**Kick-off: two-axis direct-drive cradle rotary table**

Our customers want five-sided and simultaneous five-axis work from the three-axis mills they own. We'll sell them a bolt-on cradle table: one axis tilts the cradle, the other turns a faceplate in it. We plan for 200 a year.

**Motion and load**
- Tilt ±120°, 200 rpm, 253 N m rated and 480 N m peak.
- Faceplate endless, 250 rpm, 105 N m rated and 200 N m peak.
- Work up to 30 kg, 200 mm across and 100 mm high, with cutting forces to 2 kN.
- Held still for heavy cuts: 700 N m on tilt, 350 N m on the faceplate.
- If power or air fails, the cradle must not drop at any angle.
- Positioning within 15 arc seconds; faceplate true to 0.015 mm.

**Fit**
- The mill has 18 mm T-slots 100 mm apart. Keys go in the middle slot, M12 T-bolts in the slots beside it.
- Fixtures need a 40 H7 centre register and 10 mm T-slots to DIN 650.
- With the cradle level and without loose cables, at most 750 mm long and 340 mm wide, with the tilt axis no more than 250 mm above the mill's table.
- At most 180 kg.

**Supplies and surroundings**
- 220 V three-phase drives in the mill's cabinet, 7.5 kW for both axes.
- Air at 6 bar, never under 5.5; inhibited cooling water at 4 bar.
- Flood coolant and chips all day: IP66.

**Money**
Works cost under €16,000. Tooling for the whole product stays under €25,000.

**Who makes it**
We're a machine-accessory firm with our own turning, milling, grinding, painting and clean assembly. Within reach are foundries for sand, die and investment casting, forges, laser and press shops, welders, plastic and rubber moulders, printing bureaus, heat treaters, platers, and the usual catalogue suppliers.

---

Sizes are in mm. A is the tilt axis and C the faceplate's axis.

**1. What the axes must fight**
- Power: 253 N m × 20.9 rad/s = 5.3 kW on A at 200 rpm. Losses aside, the 7.5 kW allowed leaves 2.2 kW for C, which is 105 N m up to 200 rpm and 84 N m at 250.
- Gravity: I estimate 65 kg of moving parts. Even if all of it hung 90 below A, it would pull 65 × 9.81 × 0.09 = 57 N m.
- Speeding up C: the work has 30 × 0.1² / 2 = 0.15 kg m², and the turning parts add about 0.05. At 200 N m that gives 1,000 rad/s², so 250 rpm takes about 26 ms.
- Speeding up A: with about 1.2 kg m² (estimated), 480 N m less gravity gives 350 rad/s², or 60 ms to 200 rpm if the drive may give 10 kW for a moment.

**2. Where the work sits against the tilt axis**
C crosses A, and the faceplate's top is 26 above A. The centre of 100 high work then lies 76 above A and pulls 22 N m. Lowering the plate by 76 would balance the work, but the cradle's lower edge would sweep √(103² + 248²) = 268, beyond the 250 centre height. As laid out it sweeps 200. The axis stands 195 above the base's top, so the base has a window there, and 219 above the mill's table.

**3. One driven end and one plain end**
- A cradle hung from one side would put 2 kN × 0.202 m = 404 N m of tipping on the tilt bearing. With a tail bearing at nearly the same distance on the other side, each end takes about 1 kN from a cut across A over the faceplate's centre, and at most 1.5 kN from one at the work's edge. Along A the tail floats, so the tilt bearing takes all 2 kN.
- A second motor in the tail would cut the twist of the cradle, but it costs another motor and servo drive. I left it out to keep the cost down.
- The tail has two 70 × 90 × 10 angular contact bearings. Their outer rings float 0.2 each way, so a warm cradle can grow.

**4. Motors and bearings**
- Tilt: rotor Ø170, stack 100. Rated shear in the gap is 253 / (2π × 0.085² × 0.1) = 56 kPa. Rotary: rotor Ø130, stack 72, 55 kPa. Both loads call for water cooling, so each stator is bonded into a grooved aluminium jacket.
- A 130 × 205 × 25.4 preloaded crossed roller bearing takes thrust, radial load and tipping on A in one row. An 80 × 146 × 35 axial-radial table bearing takes the same loads on C.
- The jackets slide into bores that step by 0.5. The air gap is 0.7, so the bore guides each stator past the magnets.

**5. Holding without play**
Springs apply each clamp, air behind the piston adds force, and air in front releases it. Thin discs are screwed to the hub and thin plates to the rim. Both bend along the axis on spokes, so there are no splines to rattle.
- A has three discs, six faces at a mean radius of 71.5. Force is 0.6 MPa × 23,760 mm² + 20 springs × 170 N = 17.7 kN. With friction of 0.12, torque is 0.12 × 6 × 17.7 kN × 0.0715 m = 909 N m. Bending the spokes takes some of that, so I count on 840. Two discs would give 606 at best, under the 700 asked.
- C has two discs and 16 springs: 426 N m gross, 400 counted. One disc would give 213.
- Springs alone give A 175 N m gross, 120 counted, against 57 from gravity.
- Release on A at 5.5 bar: 0.55 × 8,920 mm² = 4.9 kN against 20 × 204 N = 4.1 kN.

**6. Six lines through a turning shaft**
C needs power, encoder, two water and two air lines. Outside the cradle they would hang in chips. They climb the hollow drive arm and run through the tilt shaft, gripped by rubber bushes at both ends. Between these they make three turns, about 730 long, so full tilt twists them 120° / 0.73 m, about 165° per metre. Nothing crosses C, so it turns endlessly.

The motor and encoder cables leave through one gland in a terminal box. Its plug docks into the table, so box, conduit and cables come off together.

**7. When the controller loses its place**
A dog on the arm meets a polyurethane buffer at ±123°. A runaway at 200 rpm carries ½ × 1.2 × 20.9² = 260 J. Once the drive is off, the clamp should take some of it, leaving about 200 J for an 18 cm³ buffer, which I estimate crushes 25 at a 35 kN peak. The buffers' lug is one piece with the front ring.

**8. Coolant outside, cooling water inside**
Lip seals run on hardened lands, behind a narrow gap on A and a labyrinth on C. O-rings or flat gaskets close the static joints. Dry purge air at 0.2 bar fills both motor rooms, and each has a drain valve.

**9. Truth at the faceplate**
- Each encoder drum sits on a taper and is set true to 0.002 by its six screws: 0.002 / 37.5 is 11 arc seconds.
- The faceplate's top and register are ground last, turning in its own bearing, to run true to 0.01. Faceplate and spindle then stay a pair.

**10. Materials and processes for 200 a year**
- Tilt housing, cradle and tail housing: sand-cast grey iron. They need cored rooms or thick feet, and patterns should fit the tooling budget. Weldments would need no pattern but many more joints and stress relief. Faces that locate something are machined.
- Base: S235 plate, flat on both sides, with no pattern to pay for.
- Shafts, spindles and faceplate: 42CrMo4, for hardened seal lands and strong threads.
- Front, rear and top rings, hubs, pistons and end plates: turned C45.
- Discs, plates and their spacers: laser-cut spring steel strip. At 400 to 600 of each a year, laser cutting avoids a set of press tools.
- Jackets: plain aluminium. Covers, lid and box: anodised aluminium.

**Bought**
- Two frameless motors, two 26-bit encoders and all bearings.
- Lip seals, O-rings and cable bushes.
- Docking connector, gland, conduit, cables and plugs.
- Fittings, drain valves, screws, dowels and eyebolts.

**Making: what must be done in one holding or last**
1. Grind the tilt shaft's seal land, spigot, bearing seat and hub register together.
2. Grind the front ring's spigot and bearing seat together.
3. Turn both bores and the outside of each clamp cylinder together.
4. Grind the tail spindle's end to its measured bearing pair.
5. Choose the disc shims and the tail shim at assembly.

**Assembly**
1. Screw riser and tilt housing to the base.
2. Join tilt shaft, crossed roller bearing, front ring and buffers; put them into the housing.
3. Cage each clamp's piston and springs between cylinder and end plate on the bench.
4. Build C in the cradle: spindle and bearing from above; rotor, hub, stator, clamp and encoder from below. Lay the lines, close the cover, fit top ring and faceplate.
5. Screw the cradle to the tilt shaft from inside the drum, before the hub closes it. Coil the lines.
6. Add tilt rotor, hub, stator with rear ring, discs, clamp and encoder.
7. Fit cable guide, socket, clamp housing ring, rear cover, lid and terminal box.
8. Slide the tail on over its shim. Screw its retainer and spindle to the arm, then its foot to the riser, and cap it.

For service, the terminal box comes off with four screws, and the lid then opens the tilt encoder. The cradle's bottom cover opens C's encoder and clamp.

**Check against the brief**
- Travel: met, ±120° with stops at 123°; C endless.
- Speeds, torques and 7.5 kW at 220 V: the motors are rated for them, though with A at full power C has its rated torque only up to 200 rpm at best. Both at full speed and rated torque would need 5.3 + 2.75 = 8.05 kW plus losses. The brief doesn't ask for that at once; if customers do, the supply must grow. The greased, preloaded tilt bearing runs at 1.8 m/s, which its maker must clear. The rest is to be tested.
- Work: met for size. Its corner sweeps √(100² + 126²) = 161 under a 195 centre height. 30 kg is the rated payload, and pulls 22 of A's 253 N m.
- Cutting force of 2 kN: shared by two ends across A, taken by the tilt bearing alone along it. At the work's edge it puts 200 N m on C and 2 kN × 0.161 m = 322 N m on A, so both need their clamps; ask customers what unclamped cuts must take. Stiffness to be tested.
- Clamping: 840 and 400 N m estimated at 6 bar, 780 and 370 at 5.5, against 700 and 350; to be tested, as all rests on the friction of oiled steel. Below 0.113, C needs a third disc.
- No drop: 120 N m estimated against 57; to be tested.
- 15 arc seconds and 0.015 runout: set to 11 and 0.01; to be tested. The scale's own error adds to the 11; past 15, the drive must correct it.
- Length: met, 678 over the box's screw heads. Width: met with the cradle level, 304; tilted, it reaches up to 200 to one side of the axis. Axis height: met, 219.
- Mass: met. The rating is 150 kg; my sum of the pieces is nearer 160, so weigh the first one. Both are under 180.
- Mill and fixture interfaces: met, with keyways 18 wide, M12 slots 100 to each side, a 40 H7 register and 10 mm slots to DIN 650.
- Air and water: release works at 5.5 bar on paper; 4 bar water to be tested.
- IP66: to be tested.
- Volume: the processes suit 200 a year, but our machine hours are still to be added up.
- Cost and tooling: not costed; quotes must be summed against €16,000 and €25,000 before release. The plain tail, three sand patterns and laser-cut discs serve them.

**Weak spots still open**
- The tail has no brake, so a heavy cut near it twists the cradle. Work out how far; too much calls for a stiffer cradle or a tail brake.
- The lines' life at 165° per metre is unproven. Cycle a set first; if it fails, lengthen the loop.
- A full stop lets the cradle run about 19° past 123°, and loads the front ring with 35 kN × 0.075 m = 2.6 kN m. Its twelve M6 screws must be class 12.9: 12 × 16 kN × 0.15 × 0.116 m = 3.3 kN m by friction on dry faces. The parts list doesn't name that class yet. Strike a buffer with the full 260 J; above 35 kN it must grow.

design.py (build123d, millimetres) builds the pieces and their assembly, and ends with product, the parts list, where each made piece names the folder of its shop programs. Its other words: bodies: what moves as one, the first standing still; joins: how the copies of a body hold; joints: a tree, each at 0 in the pose drawn; cables: drawn only; order: each copy with the way it comes from, and how far; show: about six seconds of the product at work; stands: false if it is held, hung or bolted down; mounted: what a wall, door or bench holds; beside: lies by the product; part_of: the larger machine; yearly: how many are made in a year; spec: the ratings, loads, sizes and flows of such a product; drives: what moves each axis; tools: tool points with their payload. Part 1 of 4:

FILE: design.py
"""Two-axis direct-drive cradle rotary table: A tilts the cradle about X, C turns the faceplate about Z."""

import math
from dataclasses import dataclass, replace
from functools import cache

from build123d import *


# ---------------------------------------------------------------- threads, holes and bolt circles
PITCH = {3: 0.5, 4: 0.7, 5: 0.8, 6: 1, 8: 1.25, 10: 1.5, 12: 1.75}
TAP_DRILL = {3: 2.5, 4: 3.3, 5: 4.2, 6: 5, 8: 6.8, 10: 8.5, 12: 10.2}
CLEARANCE = {3: 3.4, 4: 4.5, 5: 5.5, 6: 6.6, 8: 9, 10: 11, 12: 13.5}
COUNTERBORE = {3: (6.5, 3.3), 4: (7.5, 4.3), 5: (9.5, 5.4), 6: (11, 6.5), 10: (18, 10.6)}
CAP_HEAD = {3: (5.5, 2.5), 4: (7, 3), 5: (8.5, 4), 6: (10, 5), 8: (13, 6), 10: (16, 8), 12: (18, 10)}  # ISO 4762: head, key
SINK = 2.24  # ISO 10642: head across, in diameters
G_EIGHTH, G_PITCH, G_DRILL = 9.73, 0.907, 8.8  # ISO 228 G1/8
DRILL_POINT = 140
FIT = 0.02  # off the radius of a spigot; coated and sliding ones lose more
BREAK, LEAD = 0.5, 1  # edge break, lead-in chamfer
UP, DOWN = (0, 0, 1), (0, 0, -1)
PLUS_X, MINUS_X = (1, 0, 0), (-1, 0, 0)
ACROSS = Plane((0, 0, 0), x_dir=UP, z_dir=PLUS_X)  # about the tilt axis; angles run from the top toward -Y


@dataclass(frozen=True)
class Holes:
    """Like holes in one face: their mouths, the way the face looks, and their sizes."""

    name: str
    at: tuple
    out: tuple
    d: float
    depth: float
    through: bool = False
    pitch: float = 0
    core: float = 0
    reamed: bool = False
    head: tuple = (0, 0)
    sink: float = 0

    @property
    def drilled(self):
        return self.depth if self.through else self.depth + (2 * self.pitch or 1.5 * self.reamed)

    @property
    def drill_d(self):
        return self.core or self.d - 0.2 * self.reamed

    def places(self, down=0.0):
        return [Plane(Vector(p) - Vector(self.out) * down, z_dir=self.out).location for p in self.at]


def tapped(name, m, at, out, depth, through=False):
    pitch, core = (G_PITCH, G_DRILL) if m == G_EIGHTH else (PITCH[m], TAP_DRILL[m])
    return Holes(name, tuple(at), out, m, depth, through, pitch, core)


def polar(r, angle, z=0.0):
    return (r * math.cos(math.radians(angle)), r * math.sin(math.radians(angle)), z)


@dataclass(frozen=True)
class Bolts:
    """A circle of screws: size, length, pitch circle, count and first angle."""

    name: str
    m: int
    length: float
    pcd: float
    count: int
    start: float = 0

    def at(self, z, on=Plane.XY):
        return tuple(tuple(on.from_local_coords(polar(self.pcd / 2, self.start + 360 * k / self.count, z))) for k in range(self.count))

    def clear(self, z, out, depth, sunk=False, sink=False):
        head = (COUNTERBORE[self.m][0], sunk) if sunk > 1 else COUNTERBORE[self.m] if sunk else (0, 0)
        return Holes(self.name, self.at(z), out, CLEARANCE[self.m], depth, True, head=head, sink=SINK * self.m * sink)

    def tapped(self, z, out, depth, through=False, on=Plane.XY):
        return tapped(self.name, self.m, self.at(z, on), out, depth, through)


# ---------------------------------------------------------------- main sizes
BASE_T, CENTRE_HEIGHT = 24, 195  # the base is milled and ground from 30 mm plate
AXIS_Z = BASE_T + CENTRE_HEIGHT
TILT_RANGE, STOP_ANGLE = 120, 123
PLATE_POSE = 2

BASE_X0, BASE_X1, BASE_W, BASE_CORNER = -240, 365, 304, 15
BASE_NOSE_W, BASE_TAPER_X = 200, -110
WINDOW, WINDOW_CORNER = (150, 130), 17  # the cradle swings into it, and the mill's middle T-slot drains it
DRIVE_WINDOW_L = 84  # a second one saves weight under the housing
HOLD_DOWN_X, HOLD_DOWN_Y, HOLD_DOWN_SLOT = (-120, 155, 342), 100, (32, 14)  # for M12 T-bolts, a pair on each side of the housing
KEYWAY_X, KEYWAY, KEYWAY_DEPTH = (-150, 328), (50, 18), 6  # 18 H7 for the mill's keys

HOUSING_X, HOUSING_L, HOUSING_R, HOUSING_EDGE = 189, 122, 136, 1.5
PAD_W, PAD_H, PAD_BLEND = 106, 134, 7
FOOT_W, FOOT_T, PEDESTAL_W, PEDESTAL_BLEND = 292, 25, 176, 12
RIB_T, RIB_TOP = 48, -75
FOOT_SCREW_Z, FOOT_SCREW_Y, FOOT_DOWEL_Y = (16, 106), 129, 105
FOOT_POCKET, FOOT_POCKET_DEPTH = (144, 84), 56
EYEBOLTS, PAD_SCREW_Z, PAD_SCREW_Y = ((35, 22), (-35, 95)), 75, 37
LIP_R, LIP_L = 107, 20
FRONT_RING_R, FRONT_RING_T, FRONT_SPIGOT_L = 123, 12, 8
REAR_R, REAR_RING_T, BLUE_RING_T, COVER_L = 133, 19, 20, 43
LID_R, LID_T, LID_SPIGOT_L, LID_SPIGOT_WALL = 118, 4, 4, 15
REAR_X = HOUSING_X + HOUSING_L
BLUE_RING_X = REAR_X + REAR_RING_T
COVER_X = BLUE_RING_X + BLUE_RING_T
LID_X = COVER_X + COVER_L
GASKET_T, GASKET_GAP = 1, 0.8  # flat rubber, as cut and as squeezed
BOX_X = LID_X + LID_T + GASKET_GAP
BOX_LEAN, BOX_U, BOX_V, BOX_L = 22, (27, 91), (-58, -1), 37
BOX_CORNER, BOX_EDGE, BOX_STEP_U, BOX_STEP = 6, 4, 59, 3
BOX_WALL, BOX_GLAND_WALL, BOX_ROOF, BOX_INSIDE_R = 4, 6, 3, 5.5
BOX_EAR, BOX_EAR_T, BOX_SCREW_STEP, BOX_SCREW_OUT = 9, 3.5, 22, 5
GLAND_U, GLAND_Z, GLAND_THREAD, GLAND_PITCH, GLAND_D, GLAND_L = 70, 17.8, 32, 1.5, 35, 34  # EN 60423 entry M32

POT_R, POT_TOP, POT_BOTTOM, POT_BLEND = 105, -10, -140, 12
ARM_TOP = -12
DRIVE_ARM_W, DRIVE_ARM_END, DRIVE_BOSS_X = 110, 164, 153
DRIVE_SWEEP_X, DRIVE_SWEEP_R, DRIVE_SWEEP_ANGLE = 116, 25, 60
TAIL_ARM_W, TAIL_BOSS_X, TAIL_BOSS_L, TAIL_ARM_BOTTOM = 102, -164, 20, -85
TAIL_SWEEP_X, TAIL_LEDGE_X, TAIL_LEDGE_Z, TAIL_BOSS_EDGE = -120, -160, 6, 3
SCALLOP_D, SCALLOP_X = 10, -159  # a thinner ball mill can't reach past the boss
ARM_WAY_X, ARM_WAY_W, ARM_WAY_ROOF = (113, 153), 86, ((113, -22), (133, -17), (153, 14))
NOTCH_W, NOTCH_TOP = 44, -124
CABLE_WAY, CABLE_WAY_Z, CABLE_WAY_X = (36, 28), -7, 148  # its floor meets the cored roof squarely, at the crown
CAP_DEPTH, CAP_FLOOR, CAP_EDGE, CAP_INSIDE_R = 31, 3, 2, 95
BELLY_X, BELLY_W, BELLY_DEPTH, BELLY_CORNER = (-41, 151), 80, 11, 9  # room in the cover for the encoder and the lines
TOP_RING_T, TOP_SPIGOT_R, TOP_SPIGOT_L = 8, 92, 4
PLATE_R, PLATE_TOP, PLATE_T, PLATE_RECESS = 75, 26, 27, 5
PLATE_BORE_R, PLATE_BORE_L, SPINDLE_BORE_R = 20, 13, 18  # 40 H7 register
COLLAR_W, COLLAR_H, COLLAR_GAP = 4, 3, 1  # a collar on the top ring runs in a groove under the faceplate, as a labyrinth before the seal
SLOT_W, SLOT_START, SLOT_DEPTH, TEE_W, TEE_H, SLOT_ANGLE = 10, 40, 17, 17, 7, 45  # DIN 650, size 10

TAIL_X, TAIL_L, TAIL_R, TAIL_NECK_W = -186, 38, 82, 112
TAIL_FOOT_TOP, TAIL_FOOT_T, TAIL_FOOT_W, TAIL_FOOT_L, TAIL_FOOT_BLEND = -110, 15, 180, 46, 9
TAIL_SCREW_Y, TAIL_SCREW_STEP, TAIL_EYE_Z = 76, 28, 16
TAIL_MID_X = TAIL_X - TAIL_L / 2
SHIM_T = 1
RISER_H = CENTRE_HEIGHT + TAIL_FOOT_TOP - TAIL_FOOT_T - SHIM_T
RISER_SCREW_Y, RISER_DOWEL_Y = (-72, -24, 24, 72), 48
TAIL_RING_R, TAIL_RING_T, TAIL_CAP_R, TAIL_CAP_T = 61, 9.8, 80, 7

# ---------------------------------------------------------------- inside the tilt drive
CROSS_ROLLER, CROSS_COUNTERBORE = (130, 205, 25.4), 6.8  # size and bolt circles of XSU 08 0168, ordered with both rings counterbored
TILT_SEAL, SMALL_SEAL = (110, 130, 8), (80, 100, 7)
NOSE_X, NOSE_SPIGOT_R, NOSE_SPIGOT_L, NOSE_SEAL_R, CABLE_BORE_R = 175, 26, 5, 49, 20
NOSE_WALL, SHAFT_FLANGE_R, SHAFT_FLANGE_T, DRUM_R, DRUM_BORE_R = 18, 80, 8.6, 68, 53
TILT_CORE_X, TILT_STACK, TILT_ROTOR_R, TILT_STATOR_R, TILT_JACKET_R = 223.5, 100, 85, 105, 115
AIR_GAP, ROTOR_FLANGE_T, POLES = 0.7, 8, 44
END_TURNS, TURNS_GAP = 7, 2  # the potted end turns of both stators, and their distance from the nearest steel
TILT_HUB_X = TILT_CORE_X + TILT_STACK
DRUM_END_X = TILT_HUB_X - ROTOR_FLANGE_T
TILT_JACKET_X, TILT_JACKET_END_X = 210, TILT_HUB_X + 1
TILT_JACKET_L = TILT_JACKET_END_X - TILT_JACKET_X
WEB_X, WEB_T, NECK_R = TILT_HUB_X + END_TURNS + TURNS_GAP, 7, 116.5
FRICTION_X = WEB_X + WEB_T
COVER_BORE_R, COVER_RIM_L = 107, 11
REAR_PCD, WATER_ANGLES, WATER_X = 251, (52, 74), (223, 277)
LEAD_R, LEAD_HOLE, DRAIN_HOLE = 101, 12, 6
CLAMP_PORT, RELEASE_PORT, EARTH_SPOT = (72, 192), (101, 120), (101, -30)
RELEASE_CUTTER, RELEASE_SLOT_W = 50, 2
PORT_X, DRAIN_ANGLE = 375, 180
PORT_ANGLES = {"tilt release": 143, "water in": 150, "purge": 157, "rotary release": 173, "tilt clamp": 203, "water out": 217, "rotary clamp": 240}  # under the rear cover
GREASE_SPOT = (82, 120)

# The end stop: a dog cast on the arm meets a buffer on either side of a lug, which is one piece with the front ring.
# A buffer of 18 cm3 takes 200 J in 25 mm, at 35 kN; that is what 200 rpm with the payload leaves once the clamp has braked. Lug and dog bear 150 kN.
STOP_R, DOG_W, DOG_BLEND, LUG_H = (58, 92), 24, 10.5, 12
LUG_FLANK_ANGLE, LUG_FLANK, KNOB_D, KNOB_R, KNOB_SUNK, KNOB_BLEND = 35, 24, 10, 71, 4.5, 1.6

# ---------------------------------------------------------------- both clamps and encoders
# Springs apply each clamp, 6 bar behind the piston presses harder, and 5.5 bar in front of it releases it.
# Discs and plates give along the axis on their spokes and are screwed fast at hub and rim, so that a clamp has no play.
# With a friction of 0.12, A holds 840 N m with air and 120 N m on its springs; C holds 400 and 60 N m.
FOIL_T, RING_T, SHIM_RING_T = 0.5, 0.8, 0.5  # the shim is chosen at assembly, so that the discs run midway between the plates
DISC_PITCH, DISC_GAP, FOIL_FIT, FOIL_SLOT_L = FOIL_T + RING_T, (RING_T - FOIL_T) / 2, 0.1, 4.7
SPOKES, SPOKE_CORNER = 12, 2.5
PISTON_L, PISTON_HEAD_T, PISTON_BORE_R, PISTON_RECESS, PISTON_RELIEF, PISTON_LAND, PISTON_GAP = 15, 7.2, 30, 8, 0.6, 0.5, 0.2
LIP_T, END_SPIGOT_L, END_HUB_L = 6, 4, 8.5
CYLINDER_L = PISTON_GAP + PISTON_L + END_SPIGOT_L
SPRING_WIRE, SPRING_D, SPRING_COILS, SPRING_FREE, SPRING_FITTED = 2, 14, 3, 19.5, 13  # 204 N released, 170 N or more applied
PACK_DOWEL, RIM_DOWEL, RIM_DOWEL_ANGLES, RIM_DOWEL_OUT = (4, 10), (4, 16), (90, 240), 3.5
HUB_DOWEL, HUB_SLOT_L, JACKET_DOWEL = (6, 20), 7, (4, 12)  # a hub's dowel passes freely through the rotor, into a radial slot
PISTON_PIN_SPOT = (72, 90)  # a pin in the end plate keeps the piston from dragging its springs round
REGISTER_STEP, REGISTER_FIT = 1, 0.005  # each hub's pilot and its register are ground
# Each scale drum sits on a taper; its six screws are set against a gauge until it runs true to 0.002 on the finished axis, which is 11 arc seconds.
TUBE_R, TUBE_BORE_R, HUB_BORE_R, TAPER_ANGLE, TAPER_GAP = 22.5, 15.5, 23.5, 15, 0.3
DRUM_D, DRUM_T, DRUM_SOCKET, DRUM_WEB, DRUM_GAP = 75, 10, 4, 3, 0.5
HEAD_SIZE, HEAD_R, HEAD_SCREW_STEP, TILT_HEAD_ANGLE = (16.5, 36, 10), 46.5, 18, 45
CORD, BIG_CORD = 2, 2.5  # O-rings, squeezed by a fifth to a quarter, and by 15% where they slide
GROOVE_W, GROOVE_H, SLIDING_GROOVE_H, BIG_GROOVE_W, BIG_GROOVE_H = 2.7, 1.5, 1.7, 3.4, 2
PORT_SEAT, PORT_SEAT_DEPTH = 11, 1.15
WATER_DEPTH, NOTCH_CUTTER = 4, 63
SEAL_STEP, SEAL_LAND = 0.5, 10  # the bores step down, so that no O-ring rubs over a port; the step is less than the air gap, so a bore guides its stator over the magnets


@dataclass(frozen=True)
class Clamp:
    """The sizes of one clamp. Hub, band and rim are pairs of radii; the spokes are those of a disc and of a plate."""

    discs: int
    hub: tuple
    band: tuple
    rim: tuple
    spokes: tuple
    head_r: float
    flange_t: float
    hub_bolts: Bolts
    rim_bolts: Bolts
    springs: Bolts
    ways: tuple = ()  # holes along the axis, as (name, radius, angle, diameter)

    @property
    def pack_t(self):
        return self.discs * DISC_PITCH

    @property
    def back(self):
        """From the seat to the end plate's back."""
        return self.pack_t + CYLINDER_L + self.flange_t

    @property
    def cage_bolts(self):
        """They hold the springs between end plate and cylinder, while the clamp is off the table."""
        return Bolts("cage screws", 4, 12, self.rim_bolts.pcd, 3, 60)


TILT_CLAMP = Clamp(3, (28, 43), (68, 75), (104, NECK_R - 0.1), (14, 20), 92, 5, Bolts("disc screws", 6, 12, 74, 16), Bolts("cylinder screws", 5, 35, 220, 12, 15), Bolts("spring pockets", SPRING_D, 0, 114, 20),
                   (("motor leads", LEAD_R, 0, LEAD_HOLE), ("drain", LEAD_R, DRAIN_ANGLE, DRAIN_HOLE)))
ROTARY_CLAMP = Clamp(2, (24, 35.5), (58, 66), (84.5, 94), (10, 10), 84, 6, Bolts("disc screws", 5, 12, 60, 12), Bolts("cylinder screws", 4, 40, 178, 12, 15), Bolts("spring pockets", SPRING_D, 0, 110, 16))
TILT_BACK_X = FRICTION_X + TILT_CLAMP.back

# ---------------------------------------------------------------- the lines of C and the connector
# Six lines lie in a ring, each with its diameter and its angle from the top. A rubber bush grips them in the shaft's nose, and another in the fixed guide.
# Between the bushes they make three turns in the shaft: 730 mm, which tilting winds and unwinds by 165 degrees a metre.
LINES = {"power": (6, 0), "encoder": (5, 60), "water in": (6, 120), "rotary release": (4, 180), "water out": (6, 240), "rotary clamp": (4, 300)}
LINES_R, PURGE_HOLE, BUSH_L, BUSH_SQUEEZE = 7, 3, 15, 0.2
LOOP_R, LOOP_TURNS, LOOP_L = 42, 3, 134
LOOP_LEAD, LOOP_START, LOOP_TANGENT = ((LINES_R, 0, 0), (LINES_R, 0, 4), (11, 45, 24)), (150, 20), 28  # corners on the way out, as radius, angle and length; where it is at full size
GUIDE_X, GUIDE_R, GUIDE_BORE_R, GUIDE_FLARE = NOSE_X + NOSE_WALL + LOOP_L, 14, 12.5, 3
BRIDGE_X, BRIDGE_T, BRIDGE_W, LEG_R, LEG_D = 379, 3, 36, 44.5, 10
CONNECTOR_U, CONNECTOR_V, CONNECTOR_X, CONNECTOR_NOSE, CONNECTOR_PLAY = (52, 82), (-50, -22), 396, (22, 20, 8), 0.3
GLAND_WAYS = {"tilt power": (10, -4.5, 0), "rotary power": (8, 5.5, 0), "tilt encoder": (5, 1.2, 7.7), "rotary encoder": (5, 1.2, -7.7)}  # each cable's diameter and its place in the seal

# ---------------------------------------------------------------- inside the cradle and the tail
TABLE_BEARING, TABLE_OUTER_T, TABLE_WASHER_R = (80, 146, 35), 12, 65
BEARING_TOP, WELL_FLOOR, SHELF_BOTTOM, SHELF_BORE_R = -12, -26, -44, 65.5
BEARING_SEAT = BEARING_TOP - (TABLE_BEARING[2] + TABLE_OUTER_T) / 2
SPINDLE_TOP = PLATE_TOP - PLATE_T + PLATE_RECESS
SPINDLE_BODY_R = 53
ROTARY_STACK, ROTARY_ROTOR_R, ROTARY_STATOR_R, ROTARY_JACKET_R = 72, 65, 85, 94
ROTARY_CORE_Z = SHELF_BOTTOM - TURNS_GAP - END_TURNS
ROTARY_HUB_Z = ROTARY_CORE_Z - ROTARY_STACK
ROTARY_SEAT_Z = ROTARY_HUB_Z - END_TURNS - TURNS_GAP
POT_MOUTH_R, POT_MOUTH_TOP, POT_LEAD_L = ROTARY_JACKET_R + 1, -122.5, 2  # the jacket's outer O-ring passes the notch untouched, and meets its lead-in above the cored roof
MOUTH_O_RING = (180, BIG_CORD)  # that ring as bought; it is drawn stretched into its groove, where it can't bulge into the notch
ROTARY_JACKET_L, ROTARY_SEAT_T, ROTARY_SEAT_BORE_R = SHELF_BOTTOM - ROTARY_SEAT_Z, 6, 56
FRICTION_Z = ROTARY_SEAT_Z - ROTARY_SEAT_T
ROTARY_LEAD_Z, ROTARY_LEAD_NOTCH = -128.5, (16, 10)
ROTARY_WATER = ((-22, -63), (22, -105))
ROTARY_AIR_PORT, CRADLE_EARTH_SPOT, CAP_DRAIN_SPOT = (70, -10), (102, -33), (120, 22)
POT_GREASE_ANGLE, POT_GREASE_Z = 135, -30.5
TAIL_BEARING, TAIL_FLOAT, TAIL_SHOULDER_R = (70, 90, 10), 0.2, 42
TAIL_SPIGOT_R, TAIL_SPIGOT_L, TAIL_BORE_R, TAIL_NOSE_SEAL_R, RETAINER_R, RETAINER_T = 15, 5, 10, 35, 38, 5
TAIL_NIP = 0.01  # the bearings stand back to back; the spindle's end is ground this far under the measured pair, so that the retainer nips them and seats on the spindle
TAIL_BEARING_Z = TAIL_RING_T + TAIL_FLOAT
RETAINER_Z = TAIL_BEARING_Z + 2 * TAIL_BEARING[2]
TAIL_SHOULDER_Z = RETAINER_Z + TAIL_FLOAT  # the outer rings float both ways, as the cradle warms and cools
TAIL_NOSE_Z = TAIL_X - TAIL_BOSS_X + TAIL_BOSS_L

# ---------------------------------------------------------------- bolt circles
FRONT_BOLTS = Bolts("front ring screws", 6, 16, 232, 12)
CROSS_OUTER_BOLTS = Bolts("bearing screws", 6, 25, 190, 12, 15)
CROSS_INNER_BOLTS = Bolts("bearing screws", 6, 25, 145, 12)
CRADLE_BOLTS = Bolts("cradle screws", 8, 30, 80, 8, 22.5)
TILT_ROTOR_BOLTS = Bolts("rotor screws", 6, 25, 120, 12)
TILT_JACKET_BOLTS = Bolts("jacket screws", 5, 20, 220, 12, 7.5)
REAR_BOLTS = Bolts("rear ring screws", 6, 25, REAR_PCD, 12)
COVER_BOLTS = Bolts("cover screws", 6, 65, REAR_PCD, 6, 45)
LID_BOLTS = Bolts("lid screws", 4, 10, 224, 8, BOX_LEAN + 22.5)
LID_JACKS = Bolts("jacking holes", 4, 0, LID_BOLTS.pcd, 2, 90)
DRUM_BOLTS = Bolts("encoder screws", 3, 8, 37, 6)
GUIDE_BOLTS = Bolts("guide screws", 3, 16, 2 * LEG_R, 2, 100)
TOP_BOLTS = Bolts("top ring screws", 4, 12, 200, 12)
JACK_HOLES = Bolts("jacking holes", 5, 0, TOP_BOLTS.pcd, 4, 45)
PLATE_BOLTS = Bolts("faceplate screws", 6, 25, 64, 8, 22.5)
TABLE_INNER_BOLTS = Bolts("bearing screws", 5, 40, 92, 12)
TABLE_OUTER_BOLTS = Bolts("bearing screws", 4, 20, 138, 12, 15)
ROTARY_JACKET_BOLTS = Bolts("jacket screws", 4, 25, 176, 12)
ROTARY_ROTOR_BOLTS = Bolts("rotor screws", 6, 30, 84, 8, 22.5)
CAP_BOLTS = Bolts("cover screws", 4, 35, 200, 12, 15)
TAIL_BOLTS = Bolts("tail spindle screws", 6, 50, 54, 8)
TAIL_RING_BOLTS = Bolts("seal ring screws", 4, 12, 111, 6, 30)
TAIL_CAP_BOLTS = Bolts("cap screws", 4, 16, 140, 6, 30)
TAIL_CAP_JACKS = Bolts("jacking holes", 4, 0, TAIL_CAP_BOLTS.pcd, 2)


# ---------------------------------------------------------------- modelling helpers
def chamfered(section):
    """The corners of a half section: (radius, z), or (radius, z, chamfer)."""
    points = []
    for before, here, after in zip([section[-1], *section], section, [*section[1:], section[0]]):
        corner = Vector(*here[:2])
        ends = [corner + (Vector(*p[:2]) - corner).normalized() * here[2] for p in (before, after)] if len(here) > 2 else [corner]
        points += [(p.X, p.Y) for p in ends]
    return points


def half_section(section):
    with BuildSketch(Plane.XZ) as sketch:
        with BuildLine():
            Polyline(*chamfered(section), close=True)
        make_face()
    return sketch.sketch


def groove(r, floor, z, width):
    """A groove from radius r to floor about z; a negative width runs toward -Z."""
    return [(r, z - width / 2), (floor, z - width / 2), (floor, z + width / 2), (r, z + width / 2)]


def hole_shape(h):
    r, core = h.d / 2, h.drill_d / 2
    mouth = [(h.head[0] / 2, 0), (h.head[0] / 2, -h.head[1]), (r, -h.head[1])] if h.head[0] else [(h.sink / 2, 0), (r, r - h.sink / 2)] if h.sink else [(r, 0)]
    pilot = [(core, -h.depth), (core, -h.drilled)] if h.drilled > h.depth else []
    point = 0 if h.through else core / math.tan(math.radians(DRILL_POINT / 2))
    with BuildPart() as hole:
        revolve(half_section([(0, 0), *mouth, (r, -h.depth), *pilot, (0, -h.drilled - point)]), Axis.Z)
    return hole.part


def drill(*groups):
    for holes in groups:
        shape = hole_shape(holes)
        with Locations(*holes.places()):
            add(shape, mode=Mode.SUBTRACT)


def turned(section, *holes):
    """A ring or shaft: its half section revolved, then drilled."""
    with BuildPart() as part:
        revolve(half_section(section), Axis.Z)
        drill(*holes)
    return part.part


def flat_ring(inside, outside, thickness, *holes):
    with BuildPart() as part:
        with BuildSketch():
            Circle(outside)
            Circle(inside, mode=Mode.SUBTRACT)
        extrude(amount=thickness)
        drill(*holes)
    return part.part


def middle(span):
    return (span[0] + span[1]) / 2


def width(span):
    return span[1] - span[0]


def near(vertices, *spots):
    """The corners of a sketch that lie nearest to the spots and to their mirror images in Y."""
    return [vertices.sort_by_distance((x, side * y, 0))[0] for x, y in spots for side in (1, -1)]


def water_ports(z, out, d, depth, head=(0, 0)):
    return Holes("water passages", tuple(polar(REAR_PCD / 2, a, z) for a in WATER_ANGLES), out, d, depth, True, head=head)


def beside_screw(bolts, z):
    """The place for a dowel, midway between two screws of a circle."""
    return (polar(bolts.pcd / 2, bolts.start + 180 / bolts.count, z),)


def dowel_holes(dowel, at, out, depth, through=False):
    return Holes("dowel", tuple(at), out, dowel[0], depth, through, reamed=True)


def head_points(angle, z):
    return tuple(tuple(Vector(HEAD_R, side * HEAD_SCREW_STEP / 2, z).rotate(Axis.Z, angle)) for side in (1, -1))


# ---------------------------------------------------------------- base, riser and shim
FOOT_SPOTS = [(z, side * FOOT_SCREW_Y) for z in FOOT_SCREW_Z for side in (1, -1)]
TAIL_SPOTS = [(a * TAIL_SCREW_STEP / 2, b * TAIL_SCREW_Y) for a in (1, -1) for b in (1, -1)]
DOWEL_D, DOWEL_L, DOWEL_DEPTH, DOWEL_SLOT_L = 8, 20, 11, 10  # each foot has a hole for one dowel and a slot for the other
BASE_SLOTS = [(x, side * HOLD_DOWN_Y) for x in HOLD_DOWN_X for side in (1, -1)]
BASE_HOLES = [
    tapped("housing screws", 12, [(HOUSING_X + z, y, BASE_T) for z, y in FOOT_SPOTS], UP, BASE_T, True),
    Holes("dowels", tuple((x, side * y, BASE_T) for x, y in ((HOUSING_X + HOUSING_L / 2, FOOT_DOWEL_Y), (TAIL_MID_X, RISER_DOWEL_Y)) for side in (1, -1)), UP, DOWEL_D, DOWEL_L / 2, reamed=True),
    Holes("riser screws", tuple((TAIL_MID_X, y, 0) for y in RISER_SCREW_Y), DOWN, CLEARANCE[10], BASE_T, True, head=COUNTERBORE[10]),
    tapped("key screws", 6, [(x, 0, KEYWAY_DEPTH) for x in KEYWAY_X], DOWN, 12),
]


def base_outline():
    with BuildSketch() as sketch:
        edge = [(BASE_X0, -BASE_NOSE_W / 2), (BASE_TAPER_X, -BASE_W / 2), (BASE_X1, -BASE_W / 2)]
        Polygon(*edge, *[(x, -y) for x, y in edge[::-1]], align=None)
        fillet(sketch.vertices(), BASE_CORNER)
    return sketch.sketch


BASE_WINDOWS = [(0, WINDOW[0]), (HOUSING_X + HOUSING_L / 2, DRIVE_WINDOW_L)]


def base_blank():
    with BuildSketch() as sketch:
        add(base_outline())
        for x, length in BASE_WINDOWS:
            with Locations((x, 0)):
                RectangleRounded(length, WINDOW[1], WINDOW_CORNER, mode=Mode.SUBTRACT)
    return sketch.sketch


def make_base():
    with BuildPart() as base:
        extrude(base_blank(), BASE_T)
        chamfer(base.faces().sort_by(Axis.Z)[-1].outer_wire().edges(), LEAD)
        with BuildSketch():
            with Locations(*BASE_SLOTS):
                SlotOverall(*HOLD_DOWN_SLOT, rotation=90)
        extrude(amount=BASE_T, mode=Mode.SUBTRACT)
        with BuildSketch():
            with Locations(*[(x, 0) for x in KEYWAY_X]):
                SlotOverall(*KEYWAY)
        extrude(amount=KEYWAY_DEPTH, mode=Mode.SUBTRACT)
        drill(*BASE_HOLES)
    return base.part


RISER_HOLES = [
    tapped("tail screws", 8, [(x, y, RISER_H) for x, y in TAIL_SPOTS], UP, 16),
    tapped("base screws", 10, [(0, y, 0) for y in RISER_SCREW_Y], DOWN, 19),
    Holes("dowel", ((0, RISER_DOWEL_Y, 0),), DOWN, DOWEL_D, DOWEL_DEPTH, reamed=True),
]
RISER_SLOT = Plane((0, -RISER_DOWEL_Y, 0), x_dir=(0, 1, 0), z_dir=UP)
SHIM_HOLES = Holes("tail screws", tuple((x, y, SHIM_T) for x, y in TAIL_SPOTS), UP, CLEARANCE[8], SHIM_T, True)


def dowel_slot(length=DOWEL_SLOT_L, d=DOWEL_D):
    with BuildSketch() as sketch:
        SlotOverall(length, d + FIT)
    return sketch.sketch


def riser_outline():
    with BuildSketch() as sketch:
        RectangleRounded(TAIL_FOOT_L, TAIL_FOOT_W, 2)
    return sketch.sketch


def make_tail_riser():
    with BuildPart() as riser:
        extrude(riser_outline(), RISER_H)
        extrude(RISER_SLOT * dowel_slot(), DOWEL_DEPTH, mode=Mode.SUBTRACT)
        drill(*RISER_HOLES)
    return riser.part


def make_tail_shim():
    with BuildPart() as shim:
        extrude(riser_outline(), SHIM_T)
        drill(SHIM_HOLES)
    return shim.part


# ---------------------------------------------------------------- tilt housing: Z runs along the axis from the front face, X is up
FOOT_TOP = FOOT_T - CENTRE_HEIGHT
HOUSING_BORE = [
    (0, 0), (LIP_R + GROOVE_H, 0), (LIP_R + GROOVE_H, GROOVE_W), (LIP_R, GROOVE_W), (LIP_R, LIP_L), (TILT_JACKET_R - SEAL_STEP, LIP_L),
    (TILT_JACKET_R - SEAL_STEP, LIP_L + SEAL_LAND), (TILT_JACKET_R, LIP_L + SEAL_LAND + SEAL_STEP), (TILT_JACKET_R, HOUSING_L - LEAD), (TILT_JACKET_R + LEAD, HOUSING_L), (0, HOUSING_L),
]
CROSS_HOLES = [Holes("water cross hole", (polar(HOUSING_R, a, x - HOUSING_X),), polar(1, a), TAP_DRILL[5], HOUSING_R - TILT_JACKET_R + 1, True) for a, x in zip(WATER_ANGLES, WATER_X)]
CROSS_THREADS = [tapped("plug", 5, h.at, h.out, 9, True) for h in CROSS_HOLES]
HOUSING_HOLES = [
    FRONT_BOLTS.tapped(0, DOWN, 12.5),
    REAR_BOLTS.tapped(HOUSING_L, UP, 14.5),
    *[Holes("water passage", (polar(REAR_PCD / 2, a, HOUSING_L),), UP, 8, REAR_X - x + 3) for a, x in zip(WATER_ANGLES, WATER_X)],
    tapped("eyebolts", 12, [(PAD_H, y, z) for y, z in EYEBOLTS], PLUS_X, 15),  # each eyebolt seats on the 6 mm washer that comes with it, as the wall is shorter than its thread
    tapped("pad screws", 5, [(PAD_H, side * PAD_SCREW_Y, PAD_SCREW_Z) for side in (1, -1)], PLUS_X, 10),
    Holes("foot screws", tuple((-CENTRE_HEIGHT, y, z) for z, y in FOOT_SPOTS), MINUS_X, CLEARANCE[12], FOOT_T, True),
    Holes("dowel", ((-CENTRE_HEIGHT, -FOOT_DOWEL_Y, HOUSING_L / 2),), MINUS_X, DOWEL_D, DOWEL_DEPTH, reamed=True),
]
FOOT_SLOT = Plane((-CENTRE_HEIGHT, FOOT_DOWEL_Y, HOUSING_L / 2), x_dir=(0, 1, 0), z_dir=PLUS_X)


def housing_outline(stock=0.0):
    """Drum, top pad, pedestal and foot, seen along the axis; stock lies on the pad and on both faces of the foot."""
    with BuildSketch() as sketch:
        Circle(HOUSING_R)
        Rectangle(PAD_H + stock, PAD_W, align=(Align.MIN, Align.CENTER))
        Rectangle(CENTRE_HEIGHT, PEDESTAL_W, align=(Align.MAX, Align.CENTER))
        with Locations((FOOT_TOP - FOOT_T / 2, 0)):
            Rectangle(FOOT_T + 2 * stock, FOOT_W)
        with Locations((PAD_H + stock, 0)):
            Rectangle(10, PAD_W, align=(Align.MIN, Align.CENTER), mode=Mode.SUBTRACT)
        fillet(near(sketch.vertices(), (math.sqrt(HOUSING_R**2 - PAD_W**2 / 4), PAD_W / 2)), PAD_BLEND)
        fillet(near(sketch.vertices(), (-math.sqrt(HOUSING_R**2 - PEDESTAL_W**2 / 4), PEDESTAL_W / 2), (FOOT_TOP + stock, PEDESTAL_W / 2)), PEDESTAL_BLEND)
    return sketch.sketch


def rib_outline():
    with BuildSketch() as sketch:
        shoulder = math.sqrt(HOUSING_R**2 - RIB_TOP**2) - 3
        edge = [(FOOT_TOP - 5, -FOOT_W / 2), (FOOT_TOP + 4, -FOOT_W / 2), (RIB_TOP, -shoulder)]
        Polygon(*edge, *[(x, -y) for x, y in edge[::-1]], align=None)
    return sketch.sketch


def foot_pocket(stock=0.0):
    with BuildPart() as pocket:
        with BuildSketch(Plane((-CENTRE_HEIGHT - stock, 0, HOUSING_L / 2), x_dir=(0, 1, 0), z_dir=PLUS_X)):
            RectangleRounded(*FOOT_POCKET, PEDESTAL_BLEND)
        extrude(amount=FOOT_POCKET_DEPTH + stock)
        fillet(pocket.edges().group_by(Axis.X)[-1], PAD_BLEND)
    return pocket.part


def make_tilt_housing():
    with BuildPart() as housing:
        extrude(housing_outline(), HOUSING_L)
        chamfer(housing.edges().group_by(Axis.Z)[0] + housing.edges().group_by(Axis.Z)[-1], HOUSING_EDGE)
        extrude(Plane.XY.offset(HOUSING_L / 2) * rib_outline(), RIB_T / 2, both=True)
        revolve(half_section(HOUSING_BORE), Axis.Z, mode=Mode.SUBTRACT)
        add(foot_pocket(), mode=Mode.SUBTRACT)
        extrude(FOOT_SLOT * dowel_slot(), DOWEL_DEPTH, mode=Mode.SUBTRACT)
        drill(*HOUSING_HOLES, *CROSS_HOLES, *CROSS_THREADS)
    return housing.part


# ---------------------------------------------------------------- tilt drive: Z runs along the axis, away from the cradle
SEAL_BACK, FRONT_BORE_R, LUG_Z = -1, TILT_SEAL[0] / 2 + 1.5, -FRONT_RING_T - LUG_H
FRONT_RING = [
    (FRONT_BORE_R, LUG_Z, BREAK), (STOP_R[1], LUG_Z, BREAK), (STOP_R[1], -FRONT_RING_T), (FRONT_RING_R, -FRONT_RING_T, LEAD), (FRONT_RING_R, 0, BREAK),
    (LIP_R - FIT, 0), (LIP_R - FIT, FRONT_SPIGOT_L, LEAD), (CROSS_ROLLER[1] / 2, FRONT_SPIGOT_L, LEAD), (CROSS_ROLLER[1] / 2, 0),
    (SHAFT_FLANGE_R + 6, 0), (SHAFT_FLANGE_R + 6, SEAL_BACK), (TILT_SEAL[1] / 2, SEAL_BACK, BREAK),
    (TILT_SEAL[1] / 2, SEAL_BACK - TILT_SEAL[2]), (FRONT_BORE_R, SEAL_BACK - TILT_SEAL[2]),
]
FRONT_GREASE = tapped("grease port", 6, [polar(*GREASE_SPOT, -FRONT_RING_T)], DOWN, FRONT_RING_T + SEAL_BACK, True)  # it opens on the gap between the bearing's rings
FRONT_RING_HOLES = [FRONT_BOLTS.clear(-FRONT_RING_T, DOWN, FRONT_RING_T, sunk=True), CROSS_OUTER_BOLTS.tapped(0, UP, 8), FRONT_GREASE]


def on_flank(along, behind=0.0, side=1):
    """A point along one flank of the stop's lug, or behind it."""
    point = Vector(along, -LUG_FLANK - behind).rotate(Axis.Z, LUG_FLANK_ANGLE)
    return (point.X, side * point.Y)


def lug_blank():
    """The lug's flanks, drawn on past the collar that it is cut from."""
    with BuildSketch() as sketch:
        ends = (FRONT_BORE_R - 10, STOP_R[1] + 3)
        Polygon(*[on_flank(along, side=-1) for along in ends], *[on_flank(along) for along in ends[::-1]], align=None)
    return sketch.sketch


def lug_outline():
    """Each flank has a keyhole for a buffer's knob."""
    with BuildSketch() as sketch:
        add(lug_blank())
        for side in (1, -1):
            with Locations(on_flank(KNOB_R, KNOB_SUNK, side)):
                Circle(KNOB_D / 2, mode=Mode.SUBTRACT)
            fillet(sketch.vertices().sort_by_distance((*on_flank(KNOB_R, side=side), 0))[:2], KNOB_BLEND)
    return sketch.sketch


def make_front_ring():
    with BuildPart() as ring:
        revolve(half_section(FRONT_RING), Axis.Z)
        with BuildSketch(Plane.XY.offset(LUG_Z)):
            Circle(FRONT_RING_R)
            add(lug_outline(), mode=Mode.SUBTRACT)
        extrude(amount=LUG_H, mode=Mode.SUBTRACT)
        drill(*FRONT_RING_HOLES)
    return ring.part


def buffer_outline():
    """It fills the sector from the lug to where the dog arrives, and its knob is pushed into the lug's keyhole."""
    face = [tuple(Vector(along, -DOG_W / 2).rotate(Axis.Z, 180 - STOP_ANGLE))[:2] for along in (STOP_R[1] + 30, STOP_R[0] - 10)]
    with BuildSketch() as sketch:
        Circle(STOP_R[1])
        Circle(STOP_R[0], mode=Mode.SUBTRACT)
        Polygon(on_flank(STOP_R[0] - 10), on_flank(STOP_R[1] + 30), *face, align=None, mode=Mode.INTERSECT)
        fillet(sketch.vertices().sort_by_distance((*face[1], 0))[0], DOG_BLEND)
        with Locations(on_flank(KNOB_R, KNOB_SUNK)):
            Circle(KNOB_D / 2 + BUSH_SQUEEZE)
        fillet(sketch.vertices().sort_by_distance((*on_flank(KNOB_R), 0))[:2], KNOB_BLEND)
    return sketch.sketch


def make_stop_buffer():
    with BuildPart() as buffer:
        extrude(buffer_outline(), LUG_H / 2, both=True)
    return buffer.part


SHAFT_SEAT_Z = HOUSING_X - NOSE_X
SHAFT_FLANGE_Z = SHAFT_SEAT_Z + CROSS_ROLLER[2]
SHAFT_L = DRUM_END_X - NOSE_X
SHAFT_REGISTER_R, SHAFT_REGISTER_L, HUB_PILOT_L = DRUM_BORE_R + REGISTER_STEP, 8, 13
TILT_SHAFT = [
    (CABLE_BORE_R, -NOSE_SPIGOT_L, LEAD), (NOSE_SPIGOT_R - FIT, -NOSE_SPIGOT_L, LEAD), (NOSE_SPIGOT_R - FIT, 0),
    (TILT_SEAL[0] / 2, 0, LEAD), (TILT_SEAL[0] / 2, SHAFT_SEAT_Z), (CROSS_ROLLER[0] / 2, SHAFT_SEAT_Z, LEAD), (CROSS_ROLLER[0] / 2, SHAFT_FLANGE_Z),
    (SHAFT_FLANGE_R, SHAFT_FLANGE_Z, BREAK), (SHAFT_FLANGE_R, SHAFT_FLANGE_Z + SHAFT_FLANGE_T, BREAK), (DRUM_R - FIT, SHAFT_FLANGE_Z + SHAFT_FLANGE_T),
    (DRUM_R - FIT, SHAFT_L, LEAD), (SHAFT_REGISTER_R, SHAFT_L, BREAK), (SHAFT_REGISTER_R, SHAFT_L - SHAFT_REGISTER_L), (DRUM_BORE_R, SHAFT_L - SHAFT_REGISTER_L),
    (DRUM_BORE_R, NOSE_WALL), (CABLE_BORE_R, NOSE_WALL, LEAD),
]
TILT_SHAFT_HOLES = [
    Holes(CRADLE_BOLTS.name, CRADLE_BOLTS.at(0), DOWN, CLEARANCE[8], NOSE_WALL, True),
    Holes("dowel", (polar(CRADLE_BOLTS.pcd / 2, 0),), DOWN, DOWEL_D, DOWEL_L / 2, reamed=True),
    CROSS_INNER_BOLTS.tapped(SHAFT_FLANGE_Z, DOWN, SHAFT_FLANGE_T, True),
    TILT_ROTOR_BOLTS.tapped(SHAFT_L, UP, 13),
    dowel_holes(HUB_DOWEL, beside_screw(TILT_ROTOR_BOLTS, SHAFT_L), UP, 7),
]


def make_tilt_shaft():
    return turned(TILT_SHAFT, *TILT_SHAFT_HOLES)


def jacket_section(r, bore, length, shoulder, seals, channels, channel_w):
    """A water jacket: an O-ring at each end, ring channels between them, and a shoulder for the stator."""
    outside, land = r - 2.5 * FIT, r - SEAL_STEP - 2.5 * FIT
    grooves = [
        *groove(land, r - SEAL_STEP - BIG_GROOVE_H, seals[0], BIG_GROOVE_W), *groove(land, r - WATER_DEPTH, channels[0], channel_w), (outside, channels[0] + channel_w / 2),
        *[p for z in channels[1:] for p in groove(outside, r - WATER_DEPTH, z, channel_w)], *groove(outside, r - BIG_GROOVE_H, seals[1], BIG_GROOVE_W),
    ]
    return [(bore - 1, 0, BREAK), (land, 0, LEAD), *grooves, (outside, length, LEAD), (bore + 2.5 * FIT, length, BREAK), (bore + 2.5 * FIT, shoulder), (bore - 1, shoulder)]


def rib_notches(channels, first_angle):
    """The ribs are notched on alternate sides, so that the water zigzags from channel to channel."""
    return [(middle(pair), first_angle + 180 * k) for k, pair in enumerate(zip(channels, channels[1:]))]


def notch_ribs(r, notches, height):
    for z, angle in notches:
        with Locations(polar(r - WATER_DEPTH + 0.3 + NOTCH_CUTTER / 2, angle, z)):
            Cylinder(NOTCH_CUTTER / 2, height, mode=Mode.SUBTRACT)


TILT_CHANNELS, TILT_CHANNEL_W, TILT_JACKET_SEALS, NOTCH_H = [14 + 17 * k for k in range(5)], 11, (4.5, 94.5), 8
TILT_NOTCHES = rib_notches(TILT_CHANNELS, middle(WATER_ANGLES) + 180)
TILT_NOTCHES.append((TILT_NOTCHES[-1][0], TILT_NOTCHES[0][1]))  # the last channel runs in parallel with its neighbour
TILT_JACKET = jacket_section(TILT_JACKET_R, TILT_STATOR_R, TILT_JACKET_L, TILT_CORE_X - TILT_JACKET_X, TILT_JACKET_SEALS, TILT_CHANNELS, TILT_CHANNEL_W)
TILT_JACKET_HOLES = [TILT_JACKET_BOLTS.tapped(TILT_JACKET_L, UP, 12), dowel_holes(JACKET_DOWEL, beside_screw(TILT_JACKET_BOLTS, TILT_JACKET_L), UP, 8)]


def make_tilt_jacket():
    with BuildPart() as jacket:
        revolve(half_section(TILT_JACKET), Axis.Z)
        notch_ribs(TILT_JACKET_R, TILT_NOTCHES, NOTCH_H)
        drill(*TILT_JACKET_HOLES)
    return jacket.part


def ways(clamp, z, out, depth):
    return [Holes(name, (polar(r, angle, z),), out, d, depth, True) for name, r, angle, d in clamp.ways]


def rim_dowels(clamp, z):
    return tuple(polar(clamp.rim_bolts.pcd / 2, angle, z) for angle in RIM_DOWEL_ANGLES)


def over_dowels(clamp, z, out, depth, through=False):
    """Holes that slip over a clamp's two dowels, with the same play as its plates."""
    return Holes("dowels", rim_dowels(clamp, z), out, RIM_DOWEL[0] + FOIL_FIT, depth, through, reamed=True)


JACKET_RECESS, WEB_Z, SEAT_Z = TILT_JACKET_END_X - REAR_X, WEB_X - REAR_X, FRICTION_X - REAR_X
REAR_BORE_R = TILT_CLAMP.band[0] - 0.5
REAR_RING = [
    (TILT_JACKET_R + GROOVE_H, 0), (REAR_R, 0, BREAK), (REAR_R, REAR_RING_T, BREAK), (NECK_R - 2.5 * FIT, REAR_RING_T), (NECK_R - 2.5 * FIT, SEAT_Z, LEAD), (REAR_BORE_R, SEAT_Z, BREAK),
    (REAR_BORE_R, WEB_Z, BREAK), (TILT_STATOR_R, WEB_Z), (TILT_STATOR_R, JACKET_RECESS, BREAK), (TILT_JACKET_R, JACKET_RECESS), (TILT_JACKET_R, GROOVE_W, 0.3), (TILT_JACKET_R + GROOVE_H, GROOVE_W),
]
REAR_SCREWS = REAR_BOLTS.clear(REAR_RING_T, UP, REAR_RING_T, sunk=True)
TILT_JACKET_SCREWS = TILT_JACKET_BOLTS.clear(SEAT_Z, UP, SEAT_Z - JACKET_RECESS, sunk=True)
TILT_RIM_DOWELS = dowel_holes(RIM_DOWEL, rim_dowels(TILT_CLAMP, SEAT_Z), UP, RIM_DOWEL[1] - TILT_CLAMP.pack_t - RIM_DOWEL_OUT)
REAR_RING_PORTS = water_ports(0, DOWN, 6, REAR_RING_T, (PORT_SEAT, PORT_SEAT_DEPTH))
REAR_RING_HOLES = [
    REAR_SCREWS, TILT_JACKET_SCREWS, TILT_RIM_DOWELS, REAR_RING_PORTS,
    COVER_BOLTS.tapped(REAR_RING_T, UP, 12.5),
    TILT_CLAMP.rim_bolts.tapped(SEAT_Z, UP, 8.5),
    dowel_holes(JACKET_DOWEL, beside_screw(TILT_JACKET_BOLTS, JACKET_RECESS), DOWN, 5),
    *ways(TILT_CLAMP, SEAT_Z, UP, SEAT_Z - JACKET_RECESS),
]


def make_rear_ring():
    return turned(REAR_RING, *REAR_RING_HOLES)


TAPER_L = DRUM_SOCKET - TAPER_GAP


def taper_r(along):
    return TUBE_R - along * math.tan(math.radians(TAPER_ANGLE))


def tube_end(clamp, face):
    return face + SHIM_RING_T - DISC_GAP + clamp.back + DRUM_GAP + TAPER_L


def hub_tail(clamp, face):
    """A hub's section from the face that carries the discs: their pilot, the tube through the clamp, and the encoder's taper."""
    pilot, top, end = clamp.hub[0] - FOIL_FIT / 2, face + SHIM_RING_T + clamp.pack_t, tube_end(clamp, face)
    return [(pilot, face), (pilot, top, 0.3), (TUBE_R, top), (TUBE_R, end - TAPER_L), (taper_r(TAPER_L), end)]


def pack_dowel(clamp, face):
    return dowel_holes(PACK_DOWEL, beside_screw(clamp.hub_bolts, face), UP, PACK_DOWEL[1] - SHIM_RING_T - clamp.pack_t)


def hub_slot(bolts):
    return Rot(0, 0, bolts.start + 180 / bolts.count) * Pos(bolts.pcd / 2, 0) * dowel_slot(HUB_SLOT_L, HUB_DOWEL[0])


def disc_hub(section, holes, bolts, flange_t):
    with BuildPart() as hub:
        revolve(half_section(section), Axis.Z)
        extrude(hub_slot(bolts), flange_t, mode=Mode.SUBTRACT)
        drill(*holes)
    return hub.part


HUB_FLANGE_R, HUB_FLANGE_T, HUB_PILOT_BORE_R = DRUM_R - 2, 6, 50
TILT_DISC_Z = FRICTION_X + DISC_GAP - SHIM_RING_T - TILT_HUB_X
TILT_TUBE_END = tube_end(TILT_CLAMP, TILT_DISC_Z)
TILT_PILOT_R = SHAFT_REGISTER_R - REGISTER_FIT
TILT_HUB = [
    (HUB_PILOT_BORE_R, -HUB_PILOT_L, BREAK), (TILT_PILOT_R, -HUB_PILOT_L, LEAD), (TILT_PILOT_R, 0), (HUB_FLANGE_R, 0, BREAK), (HUB_FLANGE_R, HUB_FLANGE_T, BREAK),
    (TILT_CLAMP.hub[1] + 1, HUB_FLANGE_T), (TILT_CLAMP.hub[1] + 1, TILT_DISC_Z, BREAK), *hub_tail(TILT_CLAMP, TILT_DISC_Z), (TUBE_BORE_R, TILT_TUBE_END, 0.3), (TUBE_BORE_R, 0, 2), (HUB_PILOT_BORE_R, 0),
]
TILT_HUB_HOLES = [
    TILT_ROTOR_BOLTS.clear(HUB_FLANGE_T, UP, HUB_FLANGE_T), TILT_CLAMP.hub_bolts.tapped(TILT_DISC_Z, UP, 10), DRUM_BOLTS.tapped(TILT_TUBE_END, UP, 6), pack_dowel(TILT_CLAMP, TILT_DISC_Z),
]


def make_tilt_hub():
    return disc_hub(TILT_HUB, TILT_HUB_HOLES, TILT_ROTOR_BOLTS, HUB_FLANGE_T)


BLUE_RING = [
    (NECK_R + GROOVE_H, 0), (REAR_R, 0, BREAK), (REAR_R, BLUE_RING_T, BREAK), (NECK_R + GROOVE_W, BLUE_RING_T), (NECK_R + GROOVE_W, BLUE_RING_T - GROOVE_H),
    (NECK_R, BLUE_RING_T - GROOVE_H, 0.3), (NECK_R, GROOVE_W, 0.3), (NECK_R + GROOVE_H, GROOVE_W),
]
BLUE_RING_PORTS = water_ports(0, DOWN, 6, BLUE_RING_T, (PORT_SEAT, PORT_SEAT_DEPTH))
BLUE_RING_HOLES = [COVER_BOLTS.clear(0, DOWN, BLUE_RING_T), BLUE_RING_PORTS]


def make_clamp_housing_ring():
    return turned(BLUE_RING, *BLUE_RING_HOLES)


REAR_COVER = [
    (NECK_R, 0, BREAK), (REAR_R, 0, BREAK), (REAR_R, COVER_L, LEAD), (COVER_BORE_R + GROOVE_H, COVER_L), (COVER_BORE_R + GROOVE_H, COVER_L - GROOVE_W),
    (COVER_BORE_R, COVER_L - GROOVE_W, 0.3), (COVER_BORE_R, COVER_L - COVER_RIM_L, BREAK), (NECK_R, COVER_L - COVER_RIM_L),
]

COVER_SCREWS = COVER_BOLTS.clear(COVER_L, UP, COVER_L, sunk=8.5)
WATER_THREADS = tapped("water ports", G_EIGHTH, water_ports(COVER_L, UP, 0, 0).at, UP, 9)
COVER_WATER = water_ports(0, DOWN, 6, COVER_L - 9, (PORT_SEAT, PORT_SEAT_DEPTH))
REAR_COVER_HOLES = [COVER_SCREWS, WATER_THREADS, COVER_WATER, LID_BOLTS.tapped(COVER_L, UP, 7.2)]
WALL_PORTS = {name: tapped(name, G_EIGHTH, [polar(REAR_R, angle, PORT_X - COVER_X)], polar(1, angle), REAR_R - NECK_R + 0.3, True) for name, angle in {**PORT_ANGLES, "drain": DRAIN_ANGLE}.items()}


def make_rear_cover():
    return turned(REAR_COVER, *REAR_COVER_HOLES, *WALL_PORTS.values())


# The lid and the box are drawn with X toward the box's top and Y toward its gland.
BOX_SPOTS = [(u, middle(BOX_V) + side * BOX_SCREW_STEP / 2) for u in (BOX_U[0] - BOX_SCREW_OUT, BOX_U[1] + BOX_SCREW_OUT) for side in (-1, 1)]
BOX_INSIDE_U, BOX_INSIDE_V = (BOX_U[0] + BOX_WALL, BOX_U[1] - BOX_WALL), (BOX_V[0] + BOX_WALL, BOX_V[1] - BOX_GLAND_WALL)
REAR_LID = [
    (0, 0), (COVER_BORE_R - LID_SPIGOT_WALL, 0), (COVER_BORE_R - LID_SPIGOT_WALL, -LID_SPIGOT_L, BREAK), (COVER_BORE_R - 2.5 * FIT, -LID_SPIGOT_L, BREAK),
    (COVER_BORE_R - 2.5 * FIT, 0), (LID_R, 0, 0.3), (LID_R, LID_T, BREAK), (0, LID_T),
]
LID_SCREWS = Holes(LID_BOLTS.name, tuple(tuple(Vector(p).rotate(Axis.Z, -BOX_LEAN)) for p in LID_BOLTS.at(LID_T)), UP, CLEARANCE[4], LID_T, True, sink=SINK * 4)
LID_HOLES = [LID_SCREWS, LID_JACKS.tapped(LID_T, UP, LID_T, True), tapped("box screws", 3, [(u, v, LID_T) for u, v in BOX_SPOTS], UP, LID_T + LID_SPIGOT_L, True)]
BOX_HOLES = Holes("box screws", tuple((u, v, BOX_EAR_T) for u, v in BOX_SPOTS), UP, CLEARANCE[3], BOX_EAR_T, True)
CONNECTOR_SPOTS = [(CONNECTOR_U[0] + 5, CONNECTOR_V[1] - 5), (CONNECTOR_U[1] - 6, CONNECTOR_V[0] + 6)]
ROOF_HOLES = Holes("plug screws", tuple((u, v, BOX_L) for u, v in CONNECTOR_SPOTS), UP, CLEARANCE[3], BOX_ROOF, True)
GLAND_HOLE = Holes("gland", ((GLAND_U, BOX_V[1], GLAND_Z),), (0, 1, 0), GLAND_THREAD, BOX_GLAND_WALL + BOX_INSIDE_R, True, GLAND_PITCH, GLAND_THREAD - GLAND_PITCH)


def box_inside():
    with BuildSketch() as sketch:
        with Locations((middle(BOX_INSIDE_U), middle(BOX_INSIDE_V))):
            RectangleRounded(width(BOX_INSIDE_U), width(BOX_INSIDE_V), BOX_INSIDE_R)
    return sketch.sketch


def box_outline(ear=0.0, beyond=0.0):
    """Its lower half steps out on the side away from the gland; ear lengthens it to the flange, and beyond draws it on past the gland's wall."""
    low, high, far, gland = BOX_U[0] - ear, BOX_U[1] + ear, BOX_V[0], BOX_V[1] + beyond
    with BuildSketch() as sketch:
        Polygon((low, gland), (low, far - BOX_STEP), (BOX_STEP_U - BOX_STEP, far - BOX_STEP), (BOX_STEP_U, far), (high, far), (high, gland), align=None)
        chamfer([sketch.vertices().sort_by_distance((u, far, 0))[0] for u in (low, high)], BOX_CORNER)
        fillet(sketch.vertices().sort_by_distance((BOX_STEP_U, far, 0))[0], BOX_INSIDE_R)
    return sketch.sketch


def make_rear_lid():
    with BuildPart() as lid:
        revolve(half_section(REAR_LID), Axis.Z)
        extrude(box_inside(), LID_T + LID_SPIGOT_L, both=True, mode=Mode.SUBTRACT)
        drill(*LID_HOLES)
    return lid.part


def make_terminal_box():
    with BuildPart() as box:
        extrude(box_outline(beyond=2 * BOX_EDGE), BOX_L)
        chamfer(box.edges().group_by(Axis.Z)[-1], BOX_EDGE)
        split(bisect_by=Plane((0, BOX_V[1], 0), z_dir=(0, -1, 0)))
        extrude(box_outline(BOX_EAR), BOX_EAR_T)
        extrude(box_inside(), BOX_L - BOX_ROOF, mode=Mode.SUBTRACT)
        drill(BOX_HOLES, ROOF_HOLES, GLAND_HOLE)
    return box.part


def make_box_gasket():
    with BuildPart() as gasket:
        extrude(box_outline(BOX_EAR), GASKET_T)
        extrude(box_inside(), GASKET_T, mode=Mode.SUBTRACT)
        drill(BOX_HOLES)
    return gasket.part


GUIDE_H = BRIDGE_X + BRIDGE_T - TILT_BACK_X
GUIDE_SCREWS = GUIDE_BOLTS.clear(GUIDE_H, UP, GUIDE_H, sunk=True)


def make_cable_guide():
    """A fixed tube in the turning hub, on a bridge over the encoder; its legs stand on z = 0."""
    front, under = GUIDE_X - TILT_BACK_X, GUIDE_H - BRIDGE_T
    with BuildPart() as guide:
        with BuildSketch(Plane.XY.offset(under)):
            Circle(BRIDGE_W / 2)
            with Locations(*GUIDE_BOLTS.at(0)):
                Circle(LEG_D / 2)
            SlotCenterToCenter(2 * LEG_R, LEG_D, rotation=GUIDE_BOLTS.start)
            Ellipse(LEG_R, BRIDGE_W / 2 - 1, rotation=GUIDE_BOLTS.start)
        extrude(amount=BRIDGE_T)
        with BuildSketch():
            with Locations(*GUIDE_BOLTS.at(0)):
                Circle(LEG_D / 2)
        extrude(amount=under)
        revolve(half_section([(0, front), (GUIDE_R, front, BREAK), (GUIDE_R, under), (0, under)]), Axis.Z)
        revolve(half_section([(0, front), (GUIDE_BORE_R, front), (GUIDE_BORE_R, GUIDE_H - GUIDE_FLARE), (GUIDE_BORE_R + GUIDE_FLARE, GUIDE_H), (0, GUIDE_H)]), Axis.Z, mode=Mode.SUBTRACT)
        drill(GUIDE_SCREWS)
    return guide.part
